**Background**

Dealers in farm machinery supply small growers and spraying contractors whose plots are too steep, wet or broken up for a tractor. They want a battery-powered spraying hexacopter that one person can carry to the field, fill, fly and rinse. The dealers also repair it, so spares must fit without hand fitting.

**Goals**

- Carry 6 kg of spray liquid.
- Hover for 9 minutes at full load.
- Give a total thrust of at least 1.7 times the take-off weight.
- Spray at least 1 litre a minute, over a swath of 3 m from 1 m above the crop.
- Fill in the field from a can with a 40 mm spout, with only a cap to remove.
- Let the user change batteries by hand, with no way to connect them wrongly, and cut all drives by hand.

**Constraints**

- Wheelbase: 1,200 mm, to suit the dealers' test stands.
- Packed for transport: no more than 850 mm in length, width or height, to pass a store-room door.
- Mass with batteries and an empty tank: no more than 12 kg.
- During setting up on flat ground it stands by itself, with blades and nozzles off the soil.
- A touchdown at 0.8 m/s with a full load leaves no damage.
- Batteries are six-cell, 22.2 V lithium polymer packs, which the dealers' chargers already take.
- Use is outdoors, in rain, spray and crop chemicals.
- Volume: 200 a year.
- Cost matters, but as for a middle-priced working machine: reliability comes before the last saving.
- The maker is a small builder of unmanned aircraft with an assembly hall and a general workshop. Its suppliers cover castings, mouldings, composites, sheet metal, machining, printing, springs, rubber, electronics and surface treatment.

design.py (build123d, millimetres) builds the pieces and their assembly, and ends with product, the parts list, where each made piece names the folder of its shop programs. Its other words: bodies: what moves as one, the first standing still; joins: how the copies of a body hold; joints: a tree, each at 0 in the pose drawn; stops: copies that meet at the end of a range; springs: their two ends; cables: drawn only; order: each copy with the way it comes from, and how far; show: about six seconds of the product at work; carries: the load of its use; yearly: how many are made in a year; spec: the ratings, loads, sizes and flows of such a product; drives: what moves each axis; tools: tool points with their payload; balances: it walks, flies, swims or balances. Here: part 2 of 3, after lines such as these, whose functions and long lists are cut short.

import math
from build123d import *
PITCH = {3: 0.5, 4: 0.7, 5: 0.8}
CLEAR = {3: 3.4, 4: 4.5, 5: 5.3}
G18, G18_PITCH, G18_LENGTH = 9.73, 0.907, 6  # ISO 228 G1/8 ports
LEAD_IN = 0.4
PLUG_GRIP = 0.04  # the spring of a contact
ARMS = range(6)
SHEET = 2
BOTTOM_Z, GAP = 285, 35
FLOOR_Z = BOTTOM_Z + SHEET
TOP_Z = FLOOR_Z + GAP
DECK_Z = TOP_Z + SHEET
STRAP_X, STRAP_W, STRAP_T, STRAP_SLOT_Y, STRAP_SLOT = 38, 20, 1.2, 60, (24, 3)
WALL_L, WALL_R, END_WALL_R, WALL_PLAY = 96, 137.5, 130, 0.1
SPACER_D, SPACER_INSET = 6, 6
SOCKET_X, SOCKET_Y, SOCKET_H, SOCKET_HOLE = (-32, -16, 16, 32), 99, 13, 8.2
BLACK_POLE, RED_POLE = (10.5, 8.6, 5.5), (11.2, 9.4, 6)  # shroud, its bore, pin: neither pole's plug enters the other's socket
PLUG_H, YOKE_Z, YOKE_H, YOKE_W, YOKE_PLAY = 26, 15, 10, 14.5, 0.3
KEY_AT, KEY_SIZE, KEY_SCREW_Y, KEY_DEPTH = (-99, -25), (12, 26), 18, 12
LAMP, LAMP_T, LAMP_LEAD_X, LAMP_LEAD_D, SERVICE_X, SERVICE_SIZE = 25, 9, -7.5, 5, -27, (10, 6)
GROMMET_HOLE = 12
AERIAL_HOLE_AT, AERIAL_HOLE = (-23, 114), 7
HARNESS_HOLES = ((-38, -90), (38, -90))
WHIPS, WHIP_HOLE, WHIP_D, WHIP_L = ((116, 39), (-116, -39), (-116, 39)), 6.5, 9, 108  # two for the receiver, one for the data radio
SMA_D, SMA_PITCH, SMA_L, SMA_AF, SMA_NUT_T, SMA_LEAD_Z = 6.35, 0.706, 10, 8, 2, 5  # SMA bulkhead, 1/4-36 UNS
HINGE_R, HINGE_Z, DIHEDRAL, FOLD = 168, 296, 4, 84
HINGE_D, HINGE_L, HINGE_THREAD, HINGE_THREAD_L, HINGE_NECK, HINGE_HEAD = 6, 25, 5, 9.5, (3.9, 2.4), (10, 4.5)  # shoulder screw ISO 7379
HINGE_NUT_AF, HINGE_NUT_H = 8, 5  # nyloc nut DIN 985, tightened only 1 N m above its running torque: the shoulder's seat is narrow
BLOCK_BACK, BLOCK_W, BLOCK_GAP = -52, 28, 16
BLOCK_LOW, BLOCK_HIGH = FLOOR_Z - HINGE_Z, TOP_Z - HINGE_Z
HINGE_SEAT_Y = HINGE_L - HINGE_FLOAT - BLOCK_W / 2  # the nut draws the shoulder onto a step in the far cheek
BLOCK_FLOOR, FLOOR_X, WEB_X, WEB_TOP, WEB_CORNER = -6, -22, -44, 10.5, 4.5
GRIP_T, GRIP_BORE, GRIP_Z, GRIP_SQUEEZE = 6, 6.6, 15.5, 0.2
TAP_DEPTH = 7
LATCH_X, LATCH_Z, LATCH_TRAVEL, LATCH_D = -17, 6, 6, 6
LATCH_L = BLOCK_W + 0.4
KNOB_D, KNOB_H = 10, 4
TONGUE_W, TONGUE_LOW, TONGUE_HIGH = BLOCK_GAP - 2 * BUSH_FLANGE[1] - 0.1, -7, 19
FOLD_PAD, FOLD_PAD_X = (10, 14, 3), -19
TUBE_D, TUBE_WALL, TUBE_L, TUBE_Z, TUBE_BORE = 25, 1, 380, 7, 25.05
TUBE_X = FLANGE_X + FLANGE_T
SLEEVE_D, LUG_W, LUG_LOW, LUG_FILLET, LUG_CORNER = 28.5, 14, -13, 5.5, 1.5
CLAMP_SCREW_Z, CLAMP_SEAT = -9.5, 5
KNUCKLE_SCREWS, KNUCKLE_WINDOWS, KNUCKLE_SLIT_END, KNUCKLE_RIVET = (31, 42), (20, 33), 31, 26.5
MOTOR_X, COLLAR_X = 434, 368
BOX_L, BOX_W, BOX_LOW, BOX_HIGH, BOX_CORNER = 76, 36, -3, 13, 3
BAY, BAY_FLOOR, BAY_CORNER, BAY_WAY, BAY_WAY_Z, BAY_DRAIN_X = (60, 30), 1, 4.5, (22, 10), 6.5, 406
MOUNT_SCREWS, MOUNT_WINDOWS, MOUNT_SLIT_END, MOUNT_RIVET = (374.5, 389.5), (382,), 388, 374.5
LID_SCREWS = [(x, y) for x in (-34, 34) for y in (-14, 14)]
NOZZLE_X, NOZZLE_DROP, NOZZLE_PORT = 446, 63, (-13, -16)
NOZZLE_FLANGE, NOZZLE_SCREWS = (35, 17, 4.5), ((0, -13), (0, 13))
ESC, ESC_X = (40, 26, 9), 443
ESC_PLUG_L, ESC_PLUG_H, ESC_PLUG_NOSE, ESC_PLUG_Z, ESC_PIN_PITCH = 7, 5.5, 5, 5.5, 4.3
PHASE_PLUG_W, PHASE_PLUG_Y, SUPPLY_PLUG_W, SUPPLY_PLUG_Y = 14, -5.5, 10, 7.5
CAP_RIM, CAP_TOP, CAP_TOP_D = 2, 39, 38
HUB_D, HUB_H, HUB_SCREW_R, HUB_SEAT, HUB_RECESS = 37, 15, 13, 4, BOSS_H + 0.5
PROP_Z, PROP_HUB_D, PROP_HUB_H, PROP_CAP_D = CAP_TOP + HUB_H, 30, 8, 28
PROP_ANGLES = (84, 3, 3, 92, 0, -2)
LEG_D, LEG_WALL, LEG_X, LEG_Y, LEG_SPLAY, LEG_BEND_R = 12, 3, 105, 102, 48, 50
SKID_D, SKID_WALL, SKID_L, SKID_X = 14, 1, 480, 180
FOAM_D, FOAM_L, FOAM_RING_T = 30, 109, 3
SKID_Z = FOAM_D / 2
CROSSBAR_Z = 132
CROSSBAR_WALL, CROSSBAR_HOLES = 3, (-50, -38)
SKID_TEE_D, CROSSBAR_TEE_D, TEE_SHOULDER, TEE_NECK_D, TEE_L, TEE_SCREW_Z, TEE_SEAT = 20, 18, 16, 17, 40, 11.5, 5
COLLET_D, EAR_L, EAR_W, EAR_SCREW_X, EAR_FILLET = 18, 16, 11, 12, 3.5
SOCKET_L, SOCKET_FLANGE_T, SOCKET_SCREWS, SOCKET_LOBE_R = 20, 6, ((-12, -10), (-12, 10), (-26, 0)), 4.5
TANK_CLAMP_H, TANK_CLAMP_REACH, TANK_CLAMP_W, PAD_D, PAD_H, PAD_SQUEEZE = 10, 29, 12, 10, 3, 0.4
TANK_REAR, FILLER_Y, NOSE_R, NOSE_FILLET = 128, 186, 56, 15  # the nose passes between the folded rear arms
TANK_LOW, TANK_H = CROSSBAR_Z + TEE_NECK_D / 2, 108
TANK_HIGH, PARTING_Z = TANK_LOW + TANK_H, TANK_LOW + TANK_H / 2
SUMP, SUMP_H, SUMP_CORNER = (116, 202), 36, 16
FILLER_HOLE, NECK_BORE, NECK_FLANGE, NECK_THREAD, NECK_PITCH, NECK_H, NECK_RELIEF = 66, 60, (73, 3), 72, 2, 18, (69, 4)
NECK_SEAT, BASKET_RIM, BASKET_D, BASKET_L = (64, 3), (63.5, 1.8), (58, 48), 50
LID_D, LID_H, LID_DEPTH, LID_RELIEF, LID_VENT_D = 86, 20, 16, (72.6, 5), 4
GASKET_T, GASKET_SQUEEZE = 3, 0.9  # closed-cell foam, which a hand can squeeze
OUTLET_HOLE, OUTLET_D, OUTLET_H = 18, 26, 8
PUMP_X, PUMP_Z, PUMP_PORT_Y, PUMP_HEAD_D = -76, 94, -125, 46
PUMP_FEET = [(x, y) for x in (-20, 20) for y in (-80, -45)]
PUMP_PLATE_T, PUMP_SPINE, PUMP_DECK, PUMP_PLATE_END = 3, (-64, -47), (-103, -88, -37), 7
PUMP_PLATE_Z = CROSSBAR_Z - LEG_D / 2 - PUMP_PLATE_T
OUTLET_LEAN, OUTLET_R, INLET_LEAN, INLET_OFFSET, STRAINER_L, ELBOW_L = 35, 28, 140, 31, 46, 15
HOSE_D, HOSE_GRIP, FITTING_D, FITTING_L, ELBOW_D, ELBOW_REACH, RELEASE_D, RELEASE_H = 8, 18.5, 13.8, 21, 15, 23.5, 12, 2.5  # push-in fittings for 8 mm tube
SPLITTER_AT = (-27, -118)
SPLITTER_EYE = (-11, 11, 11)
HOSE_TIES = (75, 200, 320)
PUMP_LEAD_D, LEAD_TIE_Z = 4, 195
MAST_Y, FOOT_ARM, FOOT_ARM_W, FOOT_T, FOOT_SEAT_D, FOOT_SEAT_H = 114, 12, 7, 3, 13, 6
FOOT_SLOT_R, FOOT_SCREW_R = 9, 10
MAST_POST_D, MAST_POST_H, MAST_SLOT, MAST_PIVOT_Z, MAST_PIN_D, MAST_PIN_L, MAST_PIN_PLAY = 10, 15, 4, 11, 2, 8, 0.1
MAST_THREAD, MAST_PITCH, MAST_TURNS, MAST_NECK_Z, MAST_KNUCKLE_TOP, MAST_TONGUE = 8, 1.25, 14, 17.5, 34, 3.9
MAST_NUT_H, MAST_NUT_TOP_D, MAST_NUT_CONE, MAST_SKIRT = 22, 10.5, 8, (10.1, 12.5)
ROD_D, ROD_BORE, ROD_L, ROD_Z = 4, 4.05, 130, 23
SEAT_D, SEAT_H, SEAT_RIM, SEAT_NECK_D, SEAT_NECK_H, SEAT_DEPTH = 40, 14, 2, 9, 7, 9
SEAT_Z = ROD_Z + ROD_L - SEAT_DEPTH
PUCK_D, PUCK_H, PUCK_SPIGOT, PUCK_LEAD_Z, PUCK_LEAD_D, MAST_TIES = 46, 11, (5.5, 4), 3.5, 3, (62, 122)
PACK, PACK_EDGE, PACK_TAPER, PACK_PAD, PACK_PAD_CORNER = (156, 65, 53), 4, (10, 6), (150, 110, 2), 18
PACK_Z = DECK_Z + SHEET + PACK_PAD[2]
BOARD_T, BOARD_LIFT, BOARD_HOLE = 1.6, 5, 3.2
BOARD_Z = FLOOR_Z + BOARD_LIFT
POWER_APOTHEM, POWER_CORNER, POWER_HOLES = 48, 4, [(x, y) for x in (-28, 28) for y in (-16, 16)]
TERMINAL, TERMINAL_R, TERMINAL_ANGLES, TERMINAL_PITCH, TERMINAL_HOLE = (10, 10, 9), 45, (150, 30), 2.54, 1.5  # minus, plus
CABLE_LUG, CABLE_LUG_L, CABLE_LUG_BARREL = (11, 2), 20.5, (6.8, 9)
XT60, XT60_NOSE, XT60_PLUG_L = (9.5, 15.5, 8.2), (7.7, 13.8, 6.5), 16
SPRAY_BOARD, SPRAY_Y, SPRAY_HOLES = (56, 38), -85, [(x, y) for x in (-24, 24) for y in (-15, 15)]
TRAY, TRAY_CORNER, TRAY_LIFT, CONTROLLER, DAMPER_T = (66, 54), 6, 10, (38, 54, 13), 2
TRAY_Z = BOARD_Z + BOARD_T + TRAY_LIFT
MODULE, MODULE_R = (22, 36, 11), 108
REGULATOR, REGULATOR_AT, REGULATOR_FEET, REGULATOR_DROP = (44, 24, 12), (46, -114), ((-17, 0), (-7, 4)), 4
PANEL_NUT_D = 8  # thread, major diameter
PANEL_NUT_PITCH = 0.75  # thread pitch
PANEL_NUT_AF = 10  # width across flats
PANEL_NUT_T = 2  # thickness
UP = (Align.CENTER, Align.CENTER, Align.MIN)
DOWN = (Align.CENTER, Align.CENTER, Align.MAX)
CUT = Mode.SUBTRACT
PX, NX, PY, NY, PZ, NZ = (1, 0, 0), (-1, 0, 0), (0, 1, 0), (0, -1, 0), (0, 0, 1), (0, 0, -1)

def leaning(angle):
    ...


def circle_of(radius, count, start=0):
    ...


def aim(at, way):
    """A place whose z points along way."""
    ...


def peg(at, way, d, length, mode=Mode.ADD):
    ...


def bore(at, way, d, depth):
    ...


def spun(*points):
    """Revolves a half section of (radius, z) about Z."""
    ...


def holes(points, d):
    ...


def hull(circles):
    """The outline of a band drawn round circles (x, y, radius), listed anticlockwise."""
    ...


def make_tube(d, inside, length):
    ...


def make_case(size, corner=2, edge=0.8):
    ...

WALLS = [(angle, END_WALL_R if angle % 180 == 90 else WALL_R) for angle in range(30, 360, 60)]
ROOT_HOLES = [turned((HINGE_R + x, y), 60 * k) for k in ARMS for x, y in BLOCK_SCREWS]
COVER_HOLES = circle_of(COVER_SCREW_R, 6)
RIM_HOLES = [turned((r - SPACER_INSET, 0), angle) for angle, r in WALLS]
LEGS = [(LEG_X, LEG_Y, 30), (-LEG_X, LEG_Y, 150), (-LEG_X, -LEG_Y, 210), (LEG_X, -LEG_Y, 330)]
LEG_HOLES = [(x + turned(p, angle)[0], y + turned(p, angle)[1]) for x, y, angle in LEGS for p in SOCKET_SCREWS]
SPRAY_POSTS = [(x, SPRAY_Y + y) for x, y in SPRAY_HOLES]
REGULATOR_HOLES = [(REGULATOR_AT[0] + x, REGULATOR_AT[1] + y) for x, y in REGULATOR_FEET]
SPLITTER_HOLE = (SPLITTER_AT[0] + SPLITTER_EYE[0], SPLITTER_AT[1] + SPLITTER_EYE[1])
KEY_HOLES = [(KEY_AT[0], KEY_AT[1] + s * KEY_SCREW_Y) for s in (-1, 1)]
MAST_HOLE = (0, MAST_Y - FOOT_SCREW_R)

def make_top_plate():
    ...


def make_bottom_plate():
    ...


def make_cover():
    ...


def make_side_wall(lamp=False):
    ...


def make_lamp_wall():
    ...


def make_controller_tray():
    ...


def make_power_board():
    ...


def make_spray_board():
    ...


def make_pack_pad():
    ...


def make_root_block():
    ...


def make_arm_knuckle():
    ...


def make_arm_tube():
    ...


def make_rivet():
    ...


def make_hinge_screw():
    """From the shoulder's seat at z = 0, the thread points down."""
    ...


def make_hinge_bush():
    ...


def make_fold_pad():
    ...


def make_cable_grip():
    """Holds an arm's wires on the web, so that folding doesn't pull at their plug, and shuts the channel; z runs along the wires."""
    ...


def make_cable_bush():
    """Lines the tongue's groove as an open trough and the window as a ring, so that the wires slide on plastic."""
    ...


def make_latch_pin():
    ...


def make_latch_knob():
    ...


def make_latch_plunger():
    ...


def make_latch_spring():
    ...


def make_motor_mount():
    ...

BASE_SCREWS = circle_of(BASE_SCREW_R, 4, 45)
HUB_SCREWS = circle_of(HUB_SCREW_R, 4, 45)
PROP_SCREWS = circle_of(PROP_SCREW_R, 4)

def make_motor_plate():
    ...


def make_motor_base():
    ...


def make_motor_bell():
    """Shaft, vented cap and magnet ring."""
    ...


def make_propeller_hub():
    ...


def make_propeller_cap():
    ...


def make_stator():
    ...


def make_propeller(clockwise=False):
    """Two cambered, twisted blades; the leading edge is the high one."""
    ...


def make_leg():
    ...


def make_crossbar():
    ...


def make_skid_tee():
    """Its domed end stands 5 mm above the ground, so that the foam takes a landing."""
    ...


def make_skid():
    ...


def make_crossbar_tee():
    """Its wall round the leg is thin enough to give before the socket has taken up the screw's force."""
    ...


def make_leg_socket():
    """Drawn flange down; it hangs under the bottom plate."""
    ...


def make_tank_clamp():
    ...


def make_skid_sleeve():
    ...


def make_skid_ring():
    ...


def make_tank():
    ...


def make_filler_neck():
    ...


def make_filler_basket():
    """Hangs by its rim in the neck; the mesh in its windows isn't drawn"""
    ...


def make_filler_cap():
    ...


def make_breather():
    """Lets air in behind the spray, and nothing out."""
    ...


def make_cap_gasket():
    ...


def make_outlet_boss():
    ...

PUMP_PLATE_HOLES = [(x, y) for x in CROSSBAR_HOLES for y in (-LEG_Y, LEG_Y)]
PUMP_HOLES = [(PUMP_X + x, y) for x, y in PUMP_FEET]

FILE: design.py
def make_pump_plate():
    left, right, end, neck = *PUMP_SPINE, LEG_Y + PUMP_PLATE_END, LEG_Y - PUMP_PLATE_END
    tab = CROSSBAR_HOLES[1] + 6
    with BuildPart() as plate:
        with BuildSketch() as outline:
            Polygon((left, -end), (tab, -end), (tab, -neck), (right, PUMP_PLATE_END - neck), (right, neck - PUMP_PLATE_END), (tab, neck), (tab, end), (left, end),
                    (left, 0), (PUMP_DECK[0], PUMP_DECK[2]), (PUMP_DECK[0], PUMP_DECK[1]), (left, PUMP_DECK[1]), align=None)
            fillet(outline.vertices(), 3)
            holes(PUMP_PLATE_HOLES, CLEAR[3])
            holes(PUMP_HOLES, CLEAR[4])
        extrude(amount=PUMP_PLATE_T)
    return plate.part


PUMP_OUT_WAY, PUMP_IN_WAY = leaning(-OUTLET_LEAN), leaning(INLET_LEAN)
PUMP_OUT = Vector(0, PUMP_PORT_Y, 0) + PUMP_OUT_WAY * OUTLET_R
PUMP_IN = Vector(0, PUMP_PORT_Y, 0) + leaning(INLET_LEAN - 90) * INLET_OFFSET + PUMP_IN_WAY * 6
PUMP_TOP = PUMP_PLATE_Z - PUMP_Z


def make_pump_body():
    heart = Vector(0, PUMP_PORT_Y, 0)
    with BuildPart() as pump:
        for y, d, length in ((-141, 22, 3), (-138, PUMP_HEAD_D, 26), (-112, 43, 14), (-98, 40, 60), (-38, 14, 4)):  # pressure switch, head, crank case, motor, bearing
            peg((0, y, 0), PY, d, length)
        for x, z in circle_of(17.5, 6):  # the head's screws
            peg((x, -138, z), NY, 5.5, 1.8)
        with Locations((0, -62.5, 18)):  # bracket on rubber feet
            Box(52, 47, 4, align=UP)
        for x, y in PUMP_FEET:
            peg((x, y, 22), PZ, 11, PUMP_TOP - 22)
            bore((x, y, PUMP_TOP), NZ, 4, 8)
        peg(heart, PUMP_OUT_WAY, 17, OUTLET_R)
        peg(PUMP_IN, -PUMP_IN_WAY, 17, 13)
        peg(heart, leaning(INLET_LEAN - 90), 11, INLET_OFFSET)
        bore((0, PUMP_PORT_Y - 4, 0), PY, 26, 8)  # diaphragm chamber and its passages
        bore(heart, PUMP_OUT_WAY, 6, OUTLET_R)
        bore(heart, leaning(INLET_LEAN - 90), 6, INLET_OFFSET)
        bore(PUMP_OUT, -PUMP_OUT_WAY, G18, G18_LENGTH + 2)
        bore(PUMP_IN, -PUMP_IN_WAY, G18, G18_LENGTH + 4)
        for y, d, length in ((-111, 24, 10), (-101, 5.05, 65), (-92, 29, 48)):  # room for the rotor
            bore((0, y, 0), PY, d, length)
    return pump.part


def make_pump_rotor():
    with BuildPart() as rotor:
        peg((0, -109, 0), PY, 5, 72.9)
        peg((0, -91.9, 0), PY, 28, 47.8)
        peg((1.5, -109, 0), PY, 16, 6)  # the eccentric
    return rotor.part


def hose_mouth(end, way):
    """The release collar and the tube's socket of a push-in fitting that ends at end."""
    peg(end, -Vector(way), RELEASE_D, RELEASE_H)
    bore(end, -Vector(way), HOSE_D + 0.2, HOSE_GRIP)


def make_fitting():
    """Straight push-in fitting, G1/8 to 8 mm hose."""
    with BuildPart() as fitting:
        Cylinder(FITTING_D / 2, FITTING_L - RELEASE_H, align=UP)
        with BuildSketch():
            RegularPolygon(7, 6, major_radius=False)
        extrude(amount=5)
        Cylinder(G18 / 2, G18_LENGTH, align=DOWN)
        hose_mouth((0, 0, FITTING_L), PZ)
        bore((0, 0, -G18_LENGTH), PZ, 6, FITTING_L)
    return fitting.part


def make_elbow(length):
    """Push-in elbow, G1/8 to 8 mm hose; the long one holds the strainer."""
    with BuildPart() as elbow:
        peg((0, 0, 5), PZ, ELBOW_D, length + ELBOW_D / 2 - 5)
        with BuildSketch():
            RegularPolygon(6.5, 6, major_radius=False)
        extrude(amount=5)
        Cylinder(G18 / 2, G18_LENGTH, align=DOWN)
        peg((0, 0, length), PY, ELBOW_D - 0.4, ELBOW_REACH - RELEASE_H)
        hose_mouth((0, ELBOW_REACH, length), PY)
        bore((0, 0, -G18_LENGTH), PZ, 6, length + G18_LENGTH + 3)
        bore((0, 0, length), PY, 5.6, ELBOW_REACH)
    return elbow.part


def make_splitter():
    half = ELBOW_REACH - RELEASE_H
    with BuildPart() as splitter:
        peg((-half, 0, 0), PX, ELBOW_D, 2 * half)
        peg((0, 0, 0), PY, ELBOW_D - 0.4, half)
        peg(SPLITTER_EYE, NZ, 9, 13)
        bore(SPLITTER_EYE, NZ, 3, 13)
        for way in (PX, NX, PY):
            hose_mouth(Vector(way) * ELBOW_REACH, way)
            bore((0, 0, 0), way, 6, ELBOW_REACH)
    return splitter.part


def make_nozzle_body():
    port = (NOZZLE_PORT[0], 0, NOZZLE_PORT[1])
    with BuildPart() as body:
        spun((0, 0), (8, 0), (8, -8), (10, -9), (10, -23), (6.5, -25), (6.5, 16 - NOZZLE_DROP), (9, 14 - NOZZLE_DROP), (9, -NOZZLE_DROP), (7, -NOZZLE_DROP),
             (7, -NOZZLE_DROP - 9), (0, -NOZZLE_DROP - 9))
        peg(port, PX, 15, -NOZZLE_PORT[0])
        peg((0, 0, NOZZLE_PORT[1]), PX, 12, 19)  # the blanked second port
        peg((0, 0, 8 - NOZZLE_DROP), NX, 13, 22)
        with BuildSketch(Plane.YZ.offset(-22)):  # the anti-drip valve's cap
            with Locations((0, 8 - NOZZLE_DROP)):
                RegularPolygon(11, 10)
        extrude(amount=-18)
        with BuildSketch():
            SlotOverall(*NOZZLE_FLANGE[:2], rotation=90)
            holes(NOZZLE_SCREWS, CLEAR[3])
        extrude(amount=-NOZZLE_FLANGE[2])
        bore(port, PX, G18, G18_LENGTH + 2)
        bore(port, PX, 5, -NOZZLE_PORT[0] + 2)
        bore((0, 0, NOZZLE_PORT[1] + 1), NZ, 4.5, NOZZLE_DROP)
    return body.part


def make_nozzle_cap():
    with BuildPart() as cap:
        spun((7, 0), (12, 0), (13.5, -2), (13.5, -10), (9.5, -18), (6, -22), (4, -22), (4, -25), (0.6, -25), (0.6, -22), (2.25, -20), (2.25, -9), (7, -9))
        with Locations((0, 0, -24)):  # the fan's slot
            Box(10, 1.4, 2, align=DOWN, mode=CUT)
    return cap.part


def make_tie(tube, line):
    beside = (tube + line) / 2 + 0.1
    with BuildPart() as tie:
        extrude(hull([(0, 0, tube / 2 + 1), (beside, 0, line / 2 + 1.1)]), amount=1.25, both=True)
        extrude(hull([(0, 0, tube / 2), (beside, 0, line / 2 + 0.1)]), amount=1.25, both=True, mode=CUT)
        with Locations((-tube / 2 - 2.2, 0, 0)):
            Box(3.6, 5, 4.7)
    return tie.part


# ---------------------------------------------------------------- antenna mast: z up from the top plate, folding toward +x
def make_mast_foot():
    with BuildPart() as foot:
        with BuildSketch() as cross:
            for angle in (0, 90):
                SlotCenterToCenter(2 * FOOT_ARM, FOOT_ARM_W, rotation=angle)
            fillet([v for v in cross.vertices() if max(abs(v.X), abs(v.Y)) < FOOT_ARM_W], 5.5)
            with PolarLocations((FOOT_SLOT_R + FOOT_ARM) / 2, 4):
                SlotCenterToCenter(FOOT_ARM - FOOT_SLOT_R, CLEAR[3], mode=CUT)
        extrude(amount=FOOT_T)
        Cylinder(FOOT_SEAT_D / 2, FOOT_SEAT_H, align=UP)
        Cylinder(MAST_POST_D / 2, MAST_POST_H, align=UP)
        with Locations((0, 0, MAST_PIVOT_Z - MAST_THREAD / 2)):
            Box(2 * MAST_POST_D, MAST_SLOT, MAST_POST_H, align=UP, mode=CUT)
        bore((0, -MAST_POST_D, MAST_PIVOT_Z), PY, MAST_PIN_D, 2 * MAST_POST_D)
    return foot.part


def make_mast_knuckle():
    r = MAST_THREAD / 2
    with BuildPart() as knuckle:
        spun((0, MAST_PIVOT_Z - r), (r, MAST_PIVOT_Z - r), (r, MAST_KNUCKLE_TOP - 0.8), (r - 0.8, MAST_KNUCKLE_TOP), (ROD_BORE / 2, MAST_KNUCKLE_TOP), (ROD_BORE / 2, ROD_Z), (0, ROD_Z))
        with Locations(*[(0, s * (r + MAST_TONGUE / 2), MAST_NECK_Z) for s in (-1, 1)]):
            Box(2 * MAST_THREAD, MAST_THREAD, MAST_NECK_Z, align=DOWN, mode=CUT)
        with BuildSketch(Plane.XZ):  # one corner is round, to fold; the square heel stops it upright
            with Locations((0, MAST_PIVOT_Z)):
                Rectangle(MAST_THREAD, MAST_THREAD, align=(Align.MIN, Align.MAX))
                Circle(r, mode=CUT)
        extrude(amount=r, both=True, mode=CUT)
        bore((0, -r, MAST_PIVOT_Z), PY, MAST_PIN_D + MAST_PIN_PLAY, MAST_THREAD)
    return knuckle.part


def make_mast_nut():
    with BuildPart() as nut:
        spun((MAST_SKIRT[0] / 2, 0), (FOOT_SEAT_D / 2, 0), (FOOT_SEAT_D / 2, MAST_NUT_H - MAST_NUT_CONE), (MAST_NUT_TOP_D / 2, MAST_NUT_H),
             (MAST_THREAD / 2, MAST_NUT_H), (MAST_THREAD / 2, MAST_SKIRT[1]), (MAST_SKIRT[0] / 2, MAST_SKIRT[1]))
    return nut.part


def make_mast_rod():
    with BuildPart() as rod:
        Cylinder(ROD_D / 2, ROD_L, align=UP)
    return rod.part


def make_antenna_seat():
    with BuildPart() as seat:
        spun((ROD_BORE / 2, 0), (SEAT_NECK_D / 2, 0), (SEAT_NECK_D / 2, SEAT_NECK_H), (SEAT_D / 2, SEAT_H - SEAT_RIM), (SEAT_D / 2, SEAT_H), (0, SEAT_H),
             (0, SEAT_DEPTH), (ROD_BORE / 2, SEAT_DEPTH))
    return seat.part


def make_antenna():
    with BuildPart() as puck:
        Cylinder(PUCK_D / 2, PUCK_H, align=UP)
        rims = puck.edges().filter_by(GeomType.CIRCLE).sort_by(Axis.Z)
        fillet(rims[-1], 7)
        fillet(puck.edges().filter_by(GeomType.CIRCLE).sort_by(Axis.Z)[0], 3)
        peg((0, 0, PUCK_LEAD_Z), NY, PUCK_SPIGOT[0], PUCK_D / 2 + PUCK_SPIGOT[1])  # the lead's outlet
    return puck.part


# ---------------------------------------------------------------- bought electrics and fasteners
def make_pack():
    with BuildPart() as pack:
        with BuildSketch(Plane.XZ):  # the wrap tapers over the leads' end
            x, (run, drop) = PACK[0] / 2, PACK_TAPER
            Polygon((-x, drop), (run - x, 0), (x, 0), (x, PACK[2]), (run - x, PACK[2]), (-x, PACK[2] - drop), align=None)
        extrude(amount=PACK[1] / 2, both=True)
        fillet(pack.edges(), PACK_EDGE)
    return pack.part


def make_strap():
    with BuildPart() as strap:
        for grow, mode in ((STRAP_T, Mode.ADD), (0, CUT)):
            with BuildSketch(Plane.YZ):
                with Locations((0, PACK_Z + PACK[2] / 2)):
                    RectangleRounded(2 * (PACK[1] + grow), PACK[2] + 2 * grow, PACK_EDGE + grow)
                with Locations((0, DECK_Z - grow)):
                    Rectangle(2 * (STRAP_SLOT_Y + grow) - STRAP_T, PACK[2] / 2, align=(Align.CENTER, Align.MIN))
            extrude(amount=STRAP_W / 2, both=True, mode=mode)
        with Locations((0, PACK[1] + 0.6, PACK_Z + PACK[2] / 2)):  # the buckle
            Box(STRAP_W + 6, 3, 11, align=(Align.CENTER, Align.MIN, Align.CENTER))
    return strap.part


def make_power_socket(pole):
    """The deck's dead side: a pin, sunk in its shroud."""
    shroud, inside, pin = (d / 2 for d in pole)
    with BuildPart() as socket:
        spun((0, -15), (3.3, -15), (3.3, -8), (4, -8), (4, 0), (shroud, 0), (shroud, SOCKET_H), (inside, SOCKET_H), (inside, 1), (pin, 1),
             (pin, SOCKET_H - 2.5), (pin - 0.5, SOCKET_H - 2), (0, SOCKET_H - 2))
    return socket.part


def make_power_plug(pole):
    """The pack's live side: the contact lies 2 mm back in a closed sleeve."""
    body, sleeve, contact = pole[0] / 2, pole[1] / 2 - 0.1, (pole[2] - PLUG_GRIP) / 2
    with BuildPart() as plug:
        spun((0, SOCKET_H - 1), (contact, SOCKET_H - 1), (contact, 3), (contact + 0.3, 3), (contact + 0.3, 1), (sleeve - LEAD_IN, 1), (sleeve, 1 + LEAD_IN), (sleeve, SOCKET_H + 0.3),
             (body, SOCKET_H + 0.3), (body, PLUG_H - 1), (body - 1, PLUG_H), (0, PLUG_H))
    return plug.part


def make_plug_yoke():
    """Makes one plug of a pack's two poles, which fits only a black and red pair of sockets, and only one way round."""
    pitch = SOCKET_X[1] - SOCKET_X[0]
    with BuildPart() as yoke:
        with BuildSketch():
            SlotCenterToCenter(pitch, YOKE_W)
            for s, pole in ((-1, BLACK_POLE), (1, RED_POLE)):
                holes([(s * pitch / 2, 0)], pole[0] + YOKE_PLAY)
        extrude(amount=YOKE_H)
    return yoke.part


def make_terminal():
    with BuildPart() as terminal:
        Box(*TERMINAL, align=UP)
        bore((0, 0, TERMINAL[2]), NZ, 5, TERMINAL[2] - 1)
    return terminal.part


def make_cable_lug():
    (width, t), (d, length) = CABLE_LUG, CABLE_LUG_BARREL
    with BuildPart() as lug:
        with BuildSketch():
            Circle(width / 2)
            Rectangle(CABLE_LUG_L - length, d, align=(Align.MIN, Align.CENTER))
            Circle(CLEAR[5] / 2, mode=CUT)
        extrude(amount=t)
        peg((CABLE_LUG_L, 0, d / 2), NX, d, length + t)
    return lug.part


def make_speed_controller():
    """Its two sockets look toward the arm tube."""
    with BuildPart() as controller:
        add(make_case(ESC, 1))
        for y, width in ((PHASE_PLUG_Y, PHASE_PLUG_W), (SUPPLY_PLUG_Y, SUPPLY_PLUG_W)):
            extrude(plug_outline(width - 2, ESC_PLUG_H - 1.5, (-ESC[0] / 2, y, ESC_PLUG_Z - BAY_FLOOR)), amount=ESC_PLUG_NOSE + 0.3, mode=CUT)
    return controller.part


def plug_outline(width, height, at=(0, 0, 0)):
    """Round on one side and square on the other, so that it goes in one way."""
    with BuildSketch(Plane(origin=at, x_dir=PY, z_dir=PX)) as outline:
        Rectangle(width, height)
        fillet(outline.vertices().group_by(Axis.X)[-1], 0.45 * height)
    return outline.sketch


def make_controller_plug(width):
    with BuildPart() as plug:
        with BuildSketch(Plane.YZ):
            RectangleRounded(width, ESC_PLUG_H, 2.5)
        extrude(amount=-ESC_PLUG_L)
        extrude(plug_outline(width - 2 + PLUG_GRIP, ESC_PLUG_H - 1.5 + PLUG_GRIP), amount=ESC_PLUG_NOSE)
    return plug.part


def make_aerial_socket():
    """Angled bulkhead socket; its lead leaves along x."""
    with BuildPart() as socket:
        add(make_nut(1, SMA_AF, SMA_NUT_T))
        Box(6, 6, SMA_LEAD_Z + 3, align=UP)
        peg((0, 0, SMA_LEAD_Z), PX, 3, 8)
        peg((0, 0, 0), NZ, SMA_D, SMA_L)
    return socket.part


def make_whip():
    r = WHIP_D / 2
    with BuildPart() as whip:
        spun((SMA_D / 2, 0), (r, 0), (r, -24), (r - 0.6, -26), (r - 1.2, 2 - WHIP_L), (r - 2.5, -WHIP_L), (0, -WHIP_L), (0, -5.5), (SMA_D / 2, -5.5))
    return whip.part


def make_key_socket():
    with BuildPart() as socket:
        with BuildSketch(Plane.XY.offset(-SHEET - KEY_DEPTH)):
            RectangleRounded(*KEY_SIZE, 1.5)
        extrude(amount=SHEET + KEY_DEPTH + 16)
        with BuildSketch(Plane.XY.offset(-SHEET)):
            SlotCenterToCenter(2 * KEY_SCREW_Y, KEY_SIZE[0], rotation=90)
            holes([(0, s * KEY_SCREW_Y) for s in (-1, 1)], 3)
        extrude(amount=-4.5)
        with Locations((0, 0, 16)):
            Box(KEY_SIZE[0] - 2.4, KEY_SIZE[1] - 2.4, 10, align=DOWN, mode=CUT)
    return socket.part


def make_key():
    with BuildPart() as key:
        with BuildSketch(Plane.XY.offset(16)):
            RectangleRounded(*KEY_SIZE, 1.5)
        extrude(amount=22)
        with Locations((0, 0, 16)):
            Box(KEY_SIZE[0] - 2.4 + PLUG_GRIP, KEY_SIZE[1] - 2.4 + PLUG_GRIP, 9.5, align=DOWN)
    return key.part


def make_arm_socket():
    with BuildPart() as socket:
        Box(*XT60, align=(Align.MAX, Align.CENTER, Align.MIN))
        with Locations((0, 0, XT60[2] / 2)):
            Box(*XT60_NOSE, align=(Align.MIN, Align.CENTER, Align.CENTER))
    return socket.part


def make_arm_plug():
    with BuildPart() as plug:
        Box(XT60_PLUG_L, *XT60[1:], align=(Align.MIN, Align.CENTER, Align.MIN))
        with Locations((0, 0, XT60[2] / 2)):
            Box(XT60_NOSE[0] + 0.3, XT60_NOSE[1] - PLUG_GRIP, XT60_NOSE[2] - PLUG_GRIP, align=(Align.MIN, Align.CENTER, Align.CENTER), mode=CUT)
    return plug.part


def make_regulator():
    with BuildPart() as regulator:
        with Locations((0, 0, -REGULATOR_DROP)):
            Box(*REGULATOR, align=DOWN)
        with Locations((0, 0, -REGULATOR_DROP - REGULATOR[2])), GridLocations(5, 0, 8, 1):  # cooling ribs
            Box(2.5, REGULATOR[1], 3, align=UP, mode=CUT)
        for x, y in REGULATOR_FEET:
            peg((x, y, 0), NZ, 7, REGULATOR_DROP)
            bore((x, y, 0), NZ, 3, 8)
    return regulator.part


def make_lamp():
    with BuildPart() as lamp:
        Box(LAMP, LAMP, LAMP_T, align=UP)
        fillet(lamp.edges().filter_by(Axis.Z), 3)
        chamfer(lamp.faces().sort_by(Axis.Z)[-1].edges(), 1.5)
    return lamp.part


def make_grommet(hole):
    inner, lip = hole / 2 - 1.75, 1.5
    with BuildPart() as grommet:
        spun((inner, -lip), (hole / 2 + lip, -lip), (hole / 2 + lip, 0), (hole / 2, 0), (hole / 2, SHEET), (hole / 2 + lip, SHEET), (hole / 2 + lip, SHEET + lip), (inner, SHEET + lip))
    return grommet.part


def make_screw(d, length, head="cap"):
    """ISO 4762 cap or ISO 7380 button head."""
    tip = [(0, -length), (0.38 * d, -length), (d / 2, 0.12 * d - length)]
    crown = {"cap": [(d / 2, 0), (0.75 * d + 0.5, 0), (0.75 * d + 0.5, 0.9 * d), (0.68 * d + 0.45, d), (0, d)],
             "button": [(d / 2, 0), (0.95 * d, 0), (0.95 * d, 0.08 * d), (0.86 * d, 0.22 * d), (0.42 * d, 0.55 * d), (0, 0.55 * d)]}[head]
    with BuildPart() as screw:
        spun(*tip, *crown)
        with BuildSketch(Plane.XY.offset(crown[-1][1])):
            RegularPolygon((0.78 if head == "cap" else 0.62) * d / 2, 6, major_radius=False)
        extrude(amount=-0.42 * d, mode=CUT)
    return screw.part


def make_nut(d, across, height):
    with BuildPart() as nut:
        with BuildSketch():
            RegularPolygon(across / 2, 6, major_radius=False, rotation=30)
            Circle(d / 2, mode=CUT)
        extrude(amount=height)
    return nut.part


def make_panel_nut_nut():
    r, c = PANEL_NUT_D / 2, 0.2 * PANEL_NUT_PITCH  # thread drawn at its major diameter, with a small lead-in
    rise = 0.052 * PANEL_NUT_AF  # the corners are turned off at 30 degrees on the outer face
    with BuildPart() as nut:
        with BuildSketch(Plane.XZ):
            with BuildLine():
                Polyline((r + c, 0), (0.58 * PANEL_NUT_AF, 0), (0.58 * PANEL_NUT_AF, PANEL_NUT_T - rise), (0.49 * PANEL_NUT_AF, PANEL_NUT_T), (r + c, PANEL_NUT_T), (r, PANEL_NUT_T - c), (r, c), close=True)
            make_face()
        revolve(axis=Axis.Z)
        with BuildSketch():
            RegularPolygon(PANEL_NUT_AF / 2, 6, major_radius=False)
        extrude(amount=PANEL_NUT_T, mode=Mode.INTERSECT)
    return nut.part


def make_pad():
    with BuildPart() as pad:
        Cone(0.42 * PAD_D, PAD_D / 2, PAD_H, align=DOWN)
    return pad.part


def make_mast_pin():
    with BuildPart() as pin:
        Cylinder(MAST_PIN_D / 2, MAST_PIN_L, align=UP)
        chamfer(pin.edges().filter_by(GeomType.CIRCLE), 0.2)
    return pin.part


# ---------------------------------------------------------------- places
ROOT = [Rot(0, 0, 60 * k) * Pos(HINGE_R, 0, HINGE_Z) for k in ARMS]
ARM = [root * Rot(0, -DIHEDRAL, 0) for root in ROOT]
MOTOR = [arm * Pos(MOTOR_X, 0, BOX_HIGH + SHEET) for arm in ARM]
ROTOR = [MOTOR[k] * Rot(0, 0, PROP_ANGLES[k] - 60 * k) for k in ARMS]
SPRAY_ARMS = (0, 3)
NOZZLE = [ARM[k] * Pos(NOZZLE_X, 0, BOX_LOW) for k in SPRAY_ARMS]
FLIP = Rot(180, 0, 0)
OUTWARD = [Pos(x, y, 0) * Rot(0, 0, 0 if x > 0 else 180) for x, y, _ in LEGS]
LEG_SOCKET = [Pos(x, y, BOTTOM_Z) * Rot(0, 0, angle) * FLIP for x, y, angle in LEGS]
TANK_CLAMP = [leg * Pos(0, 0, TANK_HIGH + PAD_H - PAD_SQUEEZE) for leg in OUTWARD]
SKID_TEE = [leg * Pos(SKID_X - LEG_X, 0, SKID_Z) * Rot(0, -LEG_SPLAY, 0) for leg in OUTWARD]
CROSSBAR_TEE = [leg * Pos(0, 0, CROSSBAR_Z) * Rot(0, -90, 0) * Rot(0, 0, 90 if x * y > 0 else -90) for leg, (x, y, _) in zip(OUTWARD, LEGS)]
SKID_END = [aim((s * SKID_X, t * SKID_L / 2, SKID_Z), (0, -t, 0)) for s in (1, -1) for t in (1, -1)]

WALL = [Rot(0, 0, angle + 90) * Pos(0, SHEET / 2 - r, FLOOR_Z + (GAP - WALL_PLAY) / 2) * Rot(90, 0, 0) for angle, r in WALLS]
MAST = Pos(0, MAST_Y, DECK_Z)
PUMP = Pos(PUMP_X, 0, PUMP_Z)
FILLER = Pos(0, FILLER_Y, TANK_HIGH)
CAP = FILLER * Pos(0, 0, NECK_H + GASKET_T - GASKET_SQUEEZE - LID_DEPTH)
OUTLET = Pos(0, 0, TANK_LOW - SUMP_H) * FLIP
SPLITTER = Pos(*SPLITTER_AT, BOTTOM_Z - SPLITTER_EYE[2])
ELBOW, PUMP_FITTING = OUTLET * Pos(0, 0, OUTLET_H), PUMP * aim(PUMP_OUT, PUMP_OUT_WAY)
NOZZLE_INLET = [nozzle * aim((NOZZLE_PORT[0], 0, NOZZLE_PORT[1]), NX) for nozzle in NOZZLE]
STRAINER = PUMP * Pos(PUMP_IN) * Rot(0, INLET_LEAN, 0)
ELBOW_END, STRAINER_END = ELBOW * aim((0, ELBOW_REACH, ELBOW_L), PY), STRAINER * aim((0, ELBOW_REACH, STRAINER_L), PY)
SPLITTER_END = [SPLITTER * aim(Vector(way) * ELBOW_REACH, way) for way in (NX, PX, PY)]
ARM_SOCKET = [Rot(0, 0, 60 * k) * Pos(POWER_APOTHEM, 0, BOARD_Z + BOARD_T) for k in ARMS]
TERMINAL_AT = [Rot(0, 0, angle) * Pos(TERMINAL_R, 0, BOARD_Z + BOARD_T) for angle in TERMINAL_ANGLES]
CABLE_LUG_AT = [place * Pos(0, 0, TERMINAL[2]) * Rot(0, 0, 90 - angle) for place, angle in zip(TERMINAL_AT, TERMINAL_ANGLES)]
WHIP_AT = [Pos(x, y, FLOOR_Z) * Rot(0, 0, angle) for (x, y), angle in zip(WHIPS, (210, 0, 330))]
ESC_FACE = ESC_X - ESC[0] / 2
MODULE_AT = [Rot(0, 0, angle) * Pos(MODULE_R, 0, FLOOR_Z) for angle in (30, 150, 330)]


def each(frames, *places):
    return [frame * place for frame in frames for place in places]


def over(points, z):
    return [Pos(x, y, z) for x, y in points]


def under(points, z):
    return [Pos(x, y, z) * FLIP for x, y in points]


MAST_RIM_HOLE = RIM_HOLES[1]
PLACES = {
    "Bottom plate": [Pos(0, 0, BOTTOM_Z)], "Top plate": [Pos(0, 0, TOP_Z)], "Cover": [Pos(0, 0, DECK_Z)],
    "Side wall": WALL[:4] + WALL[5:], "Lamp wall": [WALL[4]], "Status lamp": [WALL[4] * Pos(0, 0, SHEET)],
    "Spacer": over(COVER_HOLES + RIM_HOLES, FLOOR_Z),
    "Bottom screw": under(ROOT_HOLES + COVER_HOLES + RIM_HOLES, BOTTOM_Z),
    "Top screw": over(ROOT_HOLES + [p for p in RIM_HOLES if p != MAST_RIM_HOLE], DECK_Z),
    "Cover screw": over(COVER_HOLES, DECK_Z + SHEET),
    "Grommet": over(HARNESS_HOLES, BOTTOM_Z), "Antenna grommet": over([AERIAL_HOLE_AT], TOP_Z),
    "Root block": ROOT,
    "Hinge screw": each(ROOT, aim((0, HINGE_SEAT_Y, 0), NY)), "Hinge nut": each(ROOT, aim((0, BLOCK_W / 2, 0), PY)),
    "Hinge bush": each(ARM, *[aim((0, s * TONGUE_W / 2, 0), (0, s, 0)) for s in (-1, 1)]),
    "Fold pad": each(ROOT, Pos(FOLD_PAD_X, 0, BLOCK_LOW - SHEET) * FLIP), "Cable grip": each(ROOT, Pos(BLOCK_BACK + 1, 0, GRIP_Z) * Plane.YZ.location),
    "Latch pin": each(ROOT, Pos(LATCH_X, 0, LATCH_Z) * Rot(90, 0, 0)),
    "Latch plunger": each(ROOT, Pos(LATCH_X, 0, LATCH_Z) * Rot(0, -90, 0)),
    "Latch spring": each(ROOT, aim((WEB_X, 0, LATCH_Z), PX)),
    "Latch knob": each(ROOT, *[aim((LATCH_X, s * LATCH_L / 2, LATCH_Z), (0, s, 0)) for s in (-1, 1)]),
    "Knob screw": each(ROOT, *[aim((LATCH_X, s * (LATCH_L / 2 + KNOB_H), LATCH_Z), (0, s, 0)) for s in (-1, 1)]),
    "Arm knuckle": ARM, "Cable bush": ARM, "Arm tube": each(ARM, aim((TUBE_X, 0, TUBE_Z), PX)), "Motor mount": ARM,
    "Tube screw": each(ARM, *[aim((x, -CLAMP_SEAT, CLAMP_SCREW_Z), NY) for x in KNUCKLE_SCREWS + MOUNT_SCREWS]),
    "Tube rivet": each(ARM, *[aim((x, s * SLEEVE_D / 2, TUBE_Z), (0, s, 0)) for x in (KNUCKLE_RIVET, MOUNT_RIVET) for s in (-1, 1)]),
    "Speed controller": each(ARM, Pos(ESC_X, 0, BAY_FLOOR)),
    "Phase plug": each(ARM, Pos(ESC_FACE, PHASE_PLUG_Y, ESC_PLUG_Z)), "Supply plug": each(ARM, Pos(ESC_FACE, SUPPLY_PLUG_Y, ESC_PLUG_Z)),
    "Motor plate": each(MOTOR, Pos(0, 0, -SHEET)), "Plate screw": each(MOTOR, *over(LID_SCREWS, 0)), "Motor screw": each(MOTOR, *under(BASE_SCREWS, -SHEET)),
    "Motor base": MOTOR, "Motor stator": MOTOR, "Motor bell": ROTOR,
    "Red hub": each(ROTOR[0::2], Pos(0, 0, CAP_TOP)), "Black hub": each(ROTOR[1::2], Pos(0, 0, CAP_TOP)),
    "Hub screw": each(ROTOR, *over(HUB_SCREWS, CAP_TOP + HUB_SEAT)),
    "Propeller CW": each(ROTOR[0::2], Pos(0, 0, PROP_Z)), "Propeller CCW": each(ROTOR[1::2], Pos(0, 0, PROP_Z)),
    "Propeller cap": each(ROTOR, Pos(0, 0, PROP_Z + PROP_HUB_H)), "Propeller screw": each(ROTOR, *over(PROP_SCREWS, PROP_Z + PROP_HUB_H + SHEET)),
    "Nozzle body": NOZZLE, "Nozzle cap": each(NOZZLE, Pos(0, 0, -NOZZLE_DROP)), "Nozzle screw": each(NOZZLE, *under(NOZZLE_SCREWS, -NOZZLE_FLANGE[2])), "Nozzle fitting": NOZZLE_INLET,
    "Hose tie": [ARM[k] * Pos(x, 0, TUBE_Z) * Rot(0, 0, 90 - 60 * k) * Rot(90, 0, 0) for k in SPRAY_ARMS for x in HOSE_TIES],
    "Lead tie": [Pos(-LEG_X, -LEG_Y, LEAD_TIE_Z) * Rot(0, 0, 90)],
    "Leg socket": LEG_SOCKET, "Socket screw": over(LEG_HOLES, FLOOR_Z), "Leg": each(OUTWARD, Pos(0, 0, BOTTOM_Z)),
    "Pinch screw": each(LEG_SOCKET, aim((EAR_SCREW_X, -EAR_W / 2, (SOCKET_L + SOCKET_FLANGE_T) / 2), NY)) + each(TANK_CLAMP, aim((EAR_SCREW_X, -EAR_W / 2, TANK_CLAMP_H / 2), NY)),
    "Tank clamp": TANK_CLAMP, "Tank pad": each(TANK_CLAMP, Pos(-TANK_CLAMP_REACH, 0, 0)),
    "Crossbar": [Pos(0, s * LEG_Y, CROSSBAR_Z) for s in (1, -1)], "Crossbar tee": CROSSBAR_TEE, "Skid tee": SKID_TEE,
    "Tee screw with thread lock": each(CROSSBAR_TEE + SKID_TEE, aim((TEE_SEAT, 0, TEE_SCREW_Z), PX)),
    "Skid": SKID_END[0::2], "Skid sleeve": each(SKID_END, Pos(0, 0, FOAM_RING_T)), "Skid ring": each(SKID_END, Pos(0, 0, FOAM_RING_T + FOAM_L), Pos(0, 0, 0)),
    "Tank": [Location()], "Filler neck": [FILLER], "Filler basket": [FILLER * Pos(0, 0, NECK_H - NECK_SEAT[1])], "Filler cap": [CAP],
    "Cap gasket": [CAP * Pos(0, 0, LID_DEPTH - GASKET_T)], "Breather": [CAP * Pos(0, 0, LID_H)], "Outlet boss": [OUTLET],
    "Pump plate": [Pos(0, 0, PUMP_PLATE_Z)], "Pump plate screw": under(PUMP_PLATE_HOLES, PUMP_PLATE_Z), "Pump screw with thread lock": over(PUMP_HOLES, PUMP_PLATE_Z + PUMP_PLATE_T),
    "Pump body": [PUMP], "Pump rotor": [PUMP], "Strainer": [STRAINER], "Hose elbow": [ELBOW], "Hose fitting": [PUMP_FITTING], "Hose tee": [SPLITTER],
    "Mast foot": [MAST], "Mast knuckle": [MAST], "Mast pin": [MAST * aim((0, -MAST_PIN_L / 2, MAST_PIVOT_Z), PY)], "Mast nut": [MAST * Pos(0, 0, FOOT_SEAT_H)],
    "Mast rod": [MAST * Pos(0, 0, ROD_Z)], "Antenna seat": [MAST * Pos(0, 0, SEAT_Z)], "GPS antenna": [MAST * Pos(0, 0, SEAT_Z + SEAT_H)],
    "Mast tie": [MAST * Pos(0, 0, z) * Rot(0, 0, angle) for z, angle in zip(MAST_TIES, (180, 270))],
    "Mast screw": over([MAST_HOLE, MAST_RIM_HOLE], DECK_Z + FOOT_T),
    "Lock nut": over(SPRAY_POSTS, BOARD_Z + BOARD_T) + under([MAST_HOLE], TOP_Z),
    "Power board": [Pos(0, 0, BOARD_Z)], "Spray board": [Pos(0, SPRAY_Y, BOARD_Z)], "Arm socket": ARM_SOCKET, "Arm plug": ARM_SOCKET,
    "Main terminal": TERMINAL_AT, "Cable lug": CABLE_LUG_AT, "Terminal screw": each(CABLE_LUG_AT, Pos(0, 0, CABLE_LUG[1])),
    "Aerial socket": WHIP_AT, "Aerial nut": under(WHIPS, BOTTOM_Z), "Control aerial": over(WHIPS[:2], BOTTOM_Z - SMA_NUT_T - 1), "Data aerial": over(WHIPS[2:], BOTTOM_Z - SMA_NUT_T - 1),
    "Board spacer": over(POWER_HOLES + SPRAY_POSTS, FLOOR_Z), "Power board screw": under(POWER_HOLES, BOTTOM_Z), "Spray board screw": under(SPRAY_POSTS, BOTTOM_Z),
    "Tray post": over(POWER_HOLES, BOARD_Z + BOARD_T), "Controller tray": [Pos(0, 0, TRAY_Z)], "Tray screw": over(POWER_HOLES, TRAY_Z + SHEET),
    "Damping pad": [Pos(0, 0, TRAY_Z + SHEET)], "Flight controller": [Pos(0, 0, TRAY_Z + SHEET + DAMPER_T)],
    "Receiver": [MODULE_AT[0]], "Data radio": [MODULE_AT[1]], "Logic regulator": [MODULE_AT[2]], "Pump regulator": [Pos(*REGULATOR_AT, BOTTOM_Z)],
    "Hanger screw": over(REGULATOR_HOLES + [SPLITTER_HOLE], FLOOR_Z),
    "Black socket": over([(x, SOCKET_Y) for x in SOCKET_X[0::2]], DECK_Z), "Red socket": over([(x, SOCKET_Y) for x in SOCKET_X[1::2]], DECK_Z),
    "Black plug": over([(x, SOCKET_Y) for x in SOCKET_X[0::2]], DECK_Z), "Red plug": over([(x, SOCKET_Y) for x in SOCKET_X[1::2]], DECK_Z),
    "Plug yoke": over([((a + b) / 2, SOCKET_Y) for a, b in zip(SOCKET_X[0::2], SOCKET_X[1::2])], DECK_Z + YOKE_Z),
    "Socket nut": under([(x, SOCKET_Y) for x in SOCKET_X], TOP_Z),
    "Key socket": [Pos(*KEY_AT, DECK_Z)], "Arming key": [Pos(*KEY_AT, DECK_Z)], "Key screw": over(KEY_HOLES, DECK_Z),
    "Pack pad": [Pos(0, 0, DECK_Z + SHEET)], "Battery pack": [Pos(0, s * PACK[1] / 2, PACK_Z) for s in (-1, 1)], "Battery strap": [Pos(s * STRAP_X, 0, 0) for s in (-1, 1)],
}


def placed(name, piece):
    return [place * piece for place in PLACES[name]]


if __name__ == "__main__":
    m3x6, m3x8, m3x10, m3x12, m3x16 = (make_screw(3, length) for length in (6, 8, 10, 12, 16))
    hub, fitting, whip, module = make_propeller_hub(), make_fitting(), make_whip(), make_case(MODULE)
    assembly = Compound(children=[
        *placed("Bottom plate", make_bottom_plate()),  # Bottom plate
        *placed("Top plate", make_top_plate()),  # Top plate
        *placed("Cover", make_cover()),  # Cover
        *placed("Side wall", make_side_wall()),  # Side wall
        *placed("Lamp wall", make_lamp_wall()),  # Lamp wall
        *placed("Status lamp", make_lamp()),  # Status lamp
        *placed("Spacer", make_tube(SPACER_D, 3, GAP)),  # Spacer
        *placed("Bottom screw", m3x8),  # Bottom screw
        *placed("Top screw", m3x8),  # Top screw
        *placed("Cover screw", m3x10),  # Cover screw
        *placed("Grommet", make_grommet(GROMMET_HOLE)),  # Grommet
        *placed("Antenna grommet", make_grommet(AERIAL_HOLE)),  # Antenna grommet
        *placed("Root block", make_root_block()),  # Root block
        *placed("Hinge screw", make_hinge_screw()),  # Hinge screw
        *placed("Hinge nut", make_nut(HINGE_THREAD, HINGE_NUT_AF, HINGE_NUT_H)),  # Hinge nut
        *placed("Hinge bush", make_hinge_bush()),  # Hinge bush
        *placed("Fold pad", make_fold_pad()),  # Fold pad
        *placed("Cable grip", make_cable_grip()),  # Cable grip
        *placed("Latch pin", make_latch_pin()),  # Latch pin
        *placed("Latch plunger", make_latch_plunger()),  # Latch plunger
        *placed("Latch spring", make_latch_spring()),  # Latch spring
        *placed("Latch knob", make_latch_knob()),  # Latch knob
        *placed("Knob screw", make_screw(3, 10, "button")),  # Knob screw
        *placed("Arm knuckle", make_arm_knuckle()),  # Arm knuckle
        *placed("Cable bush", make_cable_bush()),  # Cable bush
        *placed("Arm tube", make_arm_tube()),  # Arm tube
        *placed("Motor mount", make_motor_mount()),  # Motor mount
        *placed("Tube screw", m3x12),  # Tube screw
        *placed("Tube rivet", make_rivet()),  # Tube rivet
        *placed("Speed controller", make_speed_controller()),  # Speed controller
        *placed("Phase plug", make_controller_plug(PHASE_PLUG_W)),  # Phase plug
        *placed("Supply plug", make_controller_plug(SUPPLY_PLUG_W)),  # Supply plug
        *placed("Motor plate", make_motor_plate()),  # Motor plate
        *placed("Plate screw", m3x8),  # Plate screw
        *placed("Motor screw", make_screw(3, 8, "button")),  # Motor screw
        *placed("Motor base", make_motor_base()),  # Motor base
        *placed("Motor stator", make_stator()),  # Motor stator
        *placed("Motor bell", make_motor_bell()),  # Motor bell
        *placed("Red hub", hub),  # Red hub
        *placed("Black hub", hub),  # Black hub
        *placed("Hub screw", m3x8),  # Hub screw
        *placed("Propeller CW", make_propeller(clockwise=True)),  # Propeller CW
        *placed("Propeller CCW", make_propeller()),  # Propeller CCW
        *placed("Propeller cap", make_propeller_cap()),  # Propeller cap
        *placed("Propeller screw", m3x16),  # Propeller screw
        *placed("Nozzle body", make_nozzle_body()),  # Nozzle body
        *placed("Nozzle cap", make_nozzle_cap()),  # Nozzle cap
        *placed("Nozzle screw", m3x8),  # Nozzle screw
        *placed("Nozzle fitting", fitting),  # Nozzle fitting
        *placed("Hose tie", make_tie(TUBE_D, HOSE_D)),  # Hose tie
        *placed("Lead tie", make_tie(LEG_D, PUMP_LEAD_D)),  # Lead tie
        *placed("Leg socket", make_leg_socket()),  # Leg socket
        *placed("Socket screw", m3x8),  # Socket screw
        *placed("Leg", make_leg()),  # Leg
        *placed("Pinch screw", m3x10),  # Pinch screw
        *placed("Tank clamp", make_tank_clamp()),  # Tank clamp
        *placed("Tank pad", make_pad()),  # Tank pad
        *placed("Crossbar", make_crossbar()),  # Crossbar
        *placed("Crossbar tee", make_crossbar_tee()),  # Crossbar tee
        *placed("Skid tee", make_skid_tee()),  # Skid tee
        *placed("Tee screw with thread lock", make_screw(4, 12)),  # Tee screw with thread lock
        *placed("Skid", make_skid()),  # Skid
        *placed("Skid sleeve", make_skid_sleeve()),  # Skid sleeve
        *placed("Skid ring", make_skid_ring()),  # Skid ring
        *placed("Tank", make_tank()),  # Tank
        *placed("Filler neck", make_filler_neck()),  # Filler neck
        *placed("Filler basket", make_filler_basket()),  # Filler basket
        *placed("Filler cap", make_filler_cap()),  # Filler cap
        *placed("Cap gasket", make_cap_gasket()),  # Cap gasket
        *placed("Breather", make_breather()),  # Breather
        *placed("Outlet boss", make_outlet_boss()),  # Outlet boss
        *placed("Pump plate", make_pump_plate()),  # Pump plate
        *placed("Pump plate screw", m3x8),  # Pump plate screw
        *placed("Pump screw with thread lock", make_screw(4, 8, "button")),  # Pump screw with thread lock
        *placed("Pump body", make_pump_body()),  # Pump body
        *placed("Pump rotor", make_pump_rotor()),  # Pump rotor
        *placed("Strainer", make_elbow(STRAINER_L)),  # Strainer
        *placed("Hose elbow", make_elbow(ELBOW_L)),  # Hose elbow
        *placed("Hose fitting", fitting),  # Hose fitting
        *placed("Hose tee", make_splitter()),  # Hose tee
        *placed("Mast foot", make_mast_foot()),  # Mast foot
        *placed("Mast knuckle", make_mast_knuckle()),  # Mast knuckle
        *placed("Mast pin", make_mast_pin()),  # Mast pin
        *placed("Mast nut", make_mast_nut()),  # Mast nut
        *placed("Mast rod", make_mast_rod()),  # Mast rod
        *placed("Antenna seat", make_antenna_seat()),  # Antenna seat
        *placed("GPS antenna", make_antenna()),  # GPS antenna
        *placed("Mast tie", make_tie(ROD_D, PUCK_LEAD_D)),  # Mast tie
        *placed("Mast screw", m3x10),  # Mast screw
        *placed("Lock nut", make_nut(3, 5.5, 4)),  # Lock nut
        *placed("Power board", make_power_board()),  # Power board
        *placed("Spray board", make_spray_board()),  # Spray board
        *placed("Arm socket", make_arm_socket()),  # Arm socket
        *placed("Arm plug", make_arm_plug()),  # Arm plug
        *placed("Main terminal", make_terminal()),  # Main terminal
        *placed("Cable lug", make_cable_lug()),  # Cable lug
        *placed("Terminal screw", make_screw(5, 8, "button")),  # Terminal screw
        *placed("Board spacer", make_nut(3, 5.5, BOARD_LIFT)),  # Board spacer
        *placed("Power board screw", m3x12),  # Power board screw
        *placed("Spray board screw", m3x16),  # Spray board screw
        *placed("Tray post", make_nut(3, 5.5, TRAY_LIFT)),  # Tray post
        *placed("Controller tray", make_controller_tray()),  # Controller tray
        *placed("Tray screw", m3x6),  # Tray screw
        *placed("Damping pad", make_case((*CONTROLLER[:2], DAMPER_T), 2, 0)),  # Damping pad
        *placed("Flight controller", make_case(CONTROLLER, 3, 1.5)),  # Flight controller
        *placed("Receiver", module),  # Receiver
        *placed("Data radio", module),  # Data radio
        *placed("Aerial socket", make_aerial_socket()),  # Aerial socket
        *placed("Aerial nut", make_nut(SMA_D, SMA_AF, SMA_NUT_T)),  # Aerial nut
        *placed("Control aerial", whip),  # Control aerial
        *placed("Data aerial", whip),  # Data aerial
        *placed("Logic regulator", module),  # Logic regulator
        *placed("Pump regulator", make_regulator()),  # Pump regulator
        *placed("Hanger screw", m3x8),  # Hanger screw
        *placed("Black socket", make_power_socket(BLACK_POLE)),  # Black socket
        *placed("Red socket", make_power_socket(RED_POLE)),  # Red socket
        *placed("Black plug", make_power_plug(BLACK_POLE)),  # Black plug
        *placed("Red plug", make_power_plug(RED_POLE)),  # Red plug
        *placed("Plug yoke", make_plug_yoke()),  # Plug yoke
        *placed("Socket nut", make_panel_nut_nut()),  # Socket nut
        *placed("Key socket", make_key_socket()),  # Key socket
        *placed("Arming key", make_key()),  # Arming key
        *placed("Key screw", m3x6),  # Key screw
        *placed("Pack pad", make_pack_pad()),  # Pack pad
        *placed("Battery pack", make_pack()),  # Battery pack
        *placed("Battery strap", make_strap()),  # Battery strap
    ])


# ---------------------------------------------------------------- the product
def every(*names):
    return [f"{name}-{i + 1}" for name in names for i in range(len(PLACES[name]))]


def share(k, *names, of=6):
    """The copies that belong to arm k, or to the k-th of so many like units."""
    return [copy for name in names for copy in every(name)[k * len(PLACES[name]) // of:(k + 1) * len(PLACES[name]) // of]]


def one(name, k=0):
    return f"{name}-{k + 1}"


def at(frame, *point):
    return [round(v, 3) for v in (frame * Pos(*point)).position]


def way(frame, direction):
    return [round(v, 6) for v in (frame * Pos(*direction)).position - frame.position]


def made(folder, material, finish, **more):
    return {"folder": folder, "material": material, "finish": finish, **more}


def bought(name, material, finish, grams, *threads, **more):
    return {"bought": name, "material": material, "finish": finish, "grams": grams, **({"threads": list(threads)} if threads else {}), **more}


def thread(d, start, direction, length, male=False, pitch=None):
    return {"male": male, "d": d, "pitch": pitch or PITCH[d], "from": list(start), "to": list(Vector(start) + Vector(direction) * length)}


def standard(name):
    return {"bought": name, "material": "stainless steel 304", "finish": "stainless steel"}


LAMINATE, ALU, HARD_ALU, STAINLESS = "phenolic laminate", "aluminium 6061-T6", "aluminium 7075-T6", "stainless steel 303"
DARK = "#232426 anodised aluminium"
CARBON, RED, BLACK, BLACK_PLASTIC, YELLOW = "#232426 plastic", "#c4161c anodised aluminium", "#161617 anodised aluminium", "#18181a plastic", "#f0b020 plastic"
# Full throttle on the packs turns the propeller at 5250 rpm and draws 23 A: the winding itself limits the current.
MOTOR_UNIT = "brushless outrunner motor 5215, 135 KV, 50 V 1100 W, sensorless, balanced, sealed bearings, varnished windings"
PUMP_UNIT = "diaphragm pump 12 V 40 W, 3.5 L/min, 4 bar, suppressed brushed motor, G1/8 ports"
STUD = thread(G18, (0, 0, 0), NZ, G18_LENGTH, True, G18_PITCH)
FITTING = "push-in fitting G1/8 with O-ring, 8 mm tube, straight, plastic, 10 bar"
SOCKET_THREAD = thread(8, (0, 0, -SHEET), NZ, 6, True, 0.75)
WHIP_THREAD = thread(SMA_D, (0, 0, 0), NZ, 5.5, False, SMA_PITCH)
PIECES = {
    "Bottom plate": made("bottom_plate", HARD_ALU, DARK), "Top plate": made("top_plate", HARD_ALU, DARK), "Cover": made("cover", LAMINATE, CARBON),
    "Side wall": made("side_wall", LAMINATE, CARBON), "Lamp wall": made("lamp_wall", LAMINATE, CARBON), "Controller tray": made("controller_tray", LAMINATE, CARBON),
    "Motor plate": made("motor_plate", HARD_ALU, DARK), "Propeller cap": made("propeller_cap", LAMINATE, CARBON),
    "Root block": made("root_block", ALU, RED), "Arm knuckle": made("arm_knuckle", ALU, RED), "Motor mount": made("motor_mount", ALU, RED),
    "Latch pin": made("latch_pin", STAINLESS, "stainless steel"), "Fold pad": made("fold_pad", "rubber EPDM", "black rubber"), "Cable grip": made("cable_grip", "rubber EPDM", "black rubber"),
    "Latch plunger": made("latch_plunger", ALU, BLACK), "Latch knob": made("latch_knob", ALU, RED), "Latch spring": made("latch_spring", "stainless steel 304", "stainless steel"),
    "Plug yoke": made("plug_yoke", "PA12", BLACK_PLASTIC), "Cable bush": made("cable_bush", "PA12", BLACK_PLASTIC),
    "Red hub": made("propeller_hub", ALU, RED), "Black hub": made("propeller_hub", ALU, BLACK),
    "Leg socket": made("leg_socket", ALU, BLACK), "Leg": made("leg", ALU, BLACK), "Tank clamp": made("tank_clamp", ALU, BLACK), "Crossbar": made("crossbar", ALU, BLACK),
    "Crossbar tee": made("crossbar_tee", ALU, BLACK), "Skid tee": made("skid_tee", ALU, BLACK),
    "Skid sleeve": made("skid_sleeve", "foam", "#201d1c rubber"), "Skid ring": made("skid_ring", "rubber EPDM", "#ff6a1e rubber"), "Pack pad": made("pack_pad", "rubber EPDM", "black rubber"),
    "Tank": made("tank", "HDPE", BLACK_PLASTIC), "Outlet boss": made("outlet_boss", "HDPE", BLACK_PLASTIC), "Cap gasket": made("cap_gasket", "foam", "black rubber"),
    "Filler neck": made("filler_neck", "HDPE", BLACK_PLASTIC, threads=[thread(NECK_THREAD, (0, 0, NECK_H), NZ, NECK_H - NECK_FLANGE[1] - NECK_RELIEF[1], True, NECK_PITCH)]),
    "Filler cap": made("filler_cap", "HDPE", BLACK_PLASTIC, threads=[thread(NECK_THREAD, (0, 0, 0), PZ, LID_DEPTH - LID_RELIEF[1], False, NECK_PITCH)]),
    "Pump plate": made("pump_plate", "aluminium 5052-H32", BLACK),
    "Mast foot": made("mast_foot", ALU, BLACK), "Mast rod": made("mast_rod", "stainless steel 304", "stainless steel"), "Antenna seat": made("antenna_seat", ALU, "#1c6fb4 anodised aluminium"),
    "Mast knuckle": made("mast_knuckle", STAINLESS, "stainless steel", threads=[thread(MAST_THREAD, (0, 0, MAST_KNUCKLE_TOP), NZ, MAST_KNUCKLE_TOP - MAST_NECK_Z, True, MAST_PITCH)]),
    "Mast nut": made("mast_nut", ALU, BLACK, threads=[thread(MAST_THREAD, (0, 0, MAST_NUT_H), NZ, MAST_NUT_H - MAST_SKIRT[1], False, MAST_PITCH)]),
    "Power board": made("power_board", "FR4", "black"), "Spray board": made("spray_board", "FR4", "green"),
    "Arm tube": bought("roll-wrapped carbon fibre tube 25 x 23 x 380, ground outside, cross-drilled in one plane, ends lacquered", "carbon fibre", CARBON, 45),
    "Skid": bought("roll-wrapped carbon fibre tube 14 x 12 x 480, ends chamfered", "carbon fibre", "#4a4a4c plastic", 30),
    "Propeller CW": bought("carbon fibre propeller 22 x 7.2 inch, clockwise", "carbon fibre", "#343434 plastic", 62),
    "Propeller CCW": bought("carbon fibre propeller 22 x 7.2 inch, anticlockwise", "carbon fibre", "#343434 plastic", 62),
    "Motor base": bought(MOTOR_UNIT, "aluminium", BLACK, 78, *[thread(3, (x, y, 0), PZ, TAP_DEPTH) for x, y in BASE_SCREWS]),
    "Motor stator": bought(MOTOR_UNIT, "copper on silicon steel", "copper", 150),
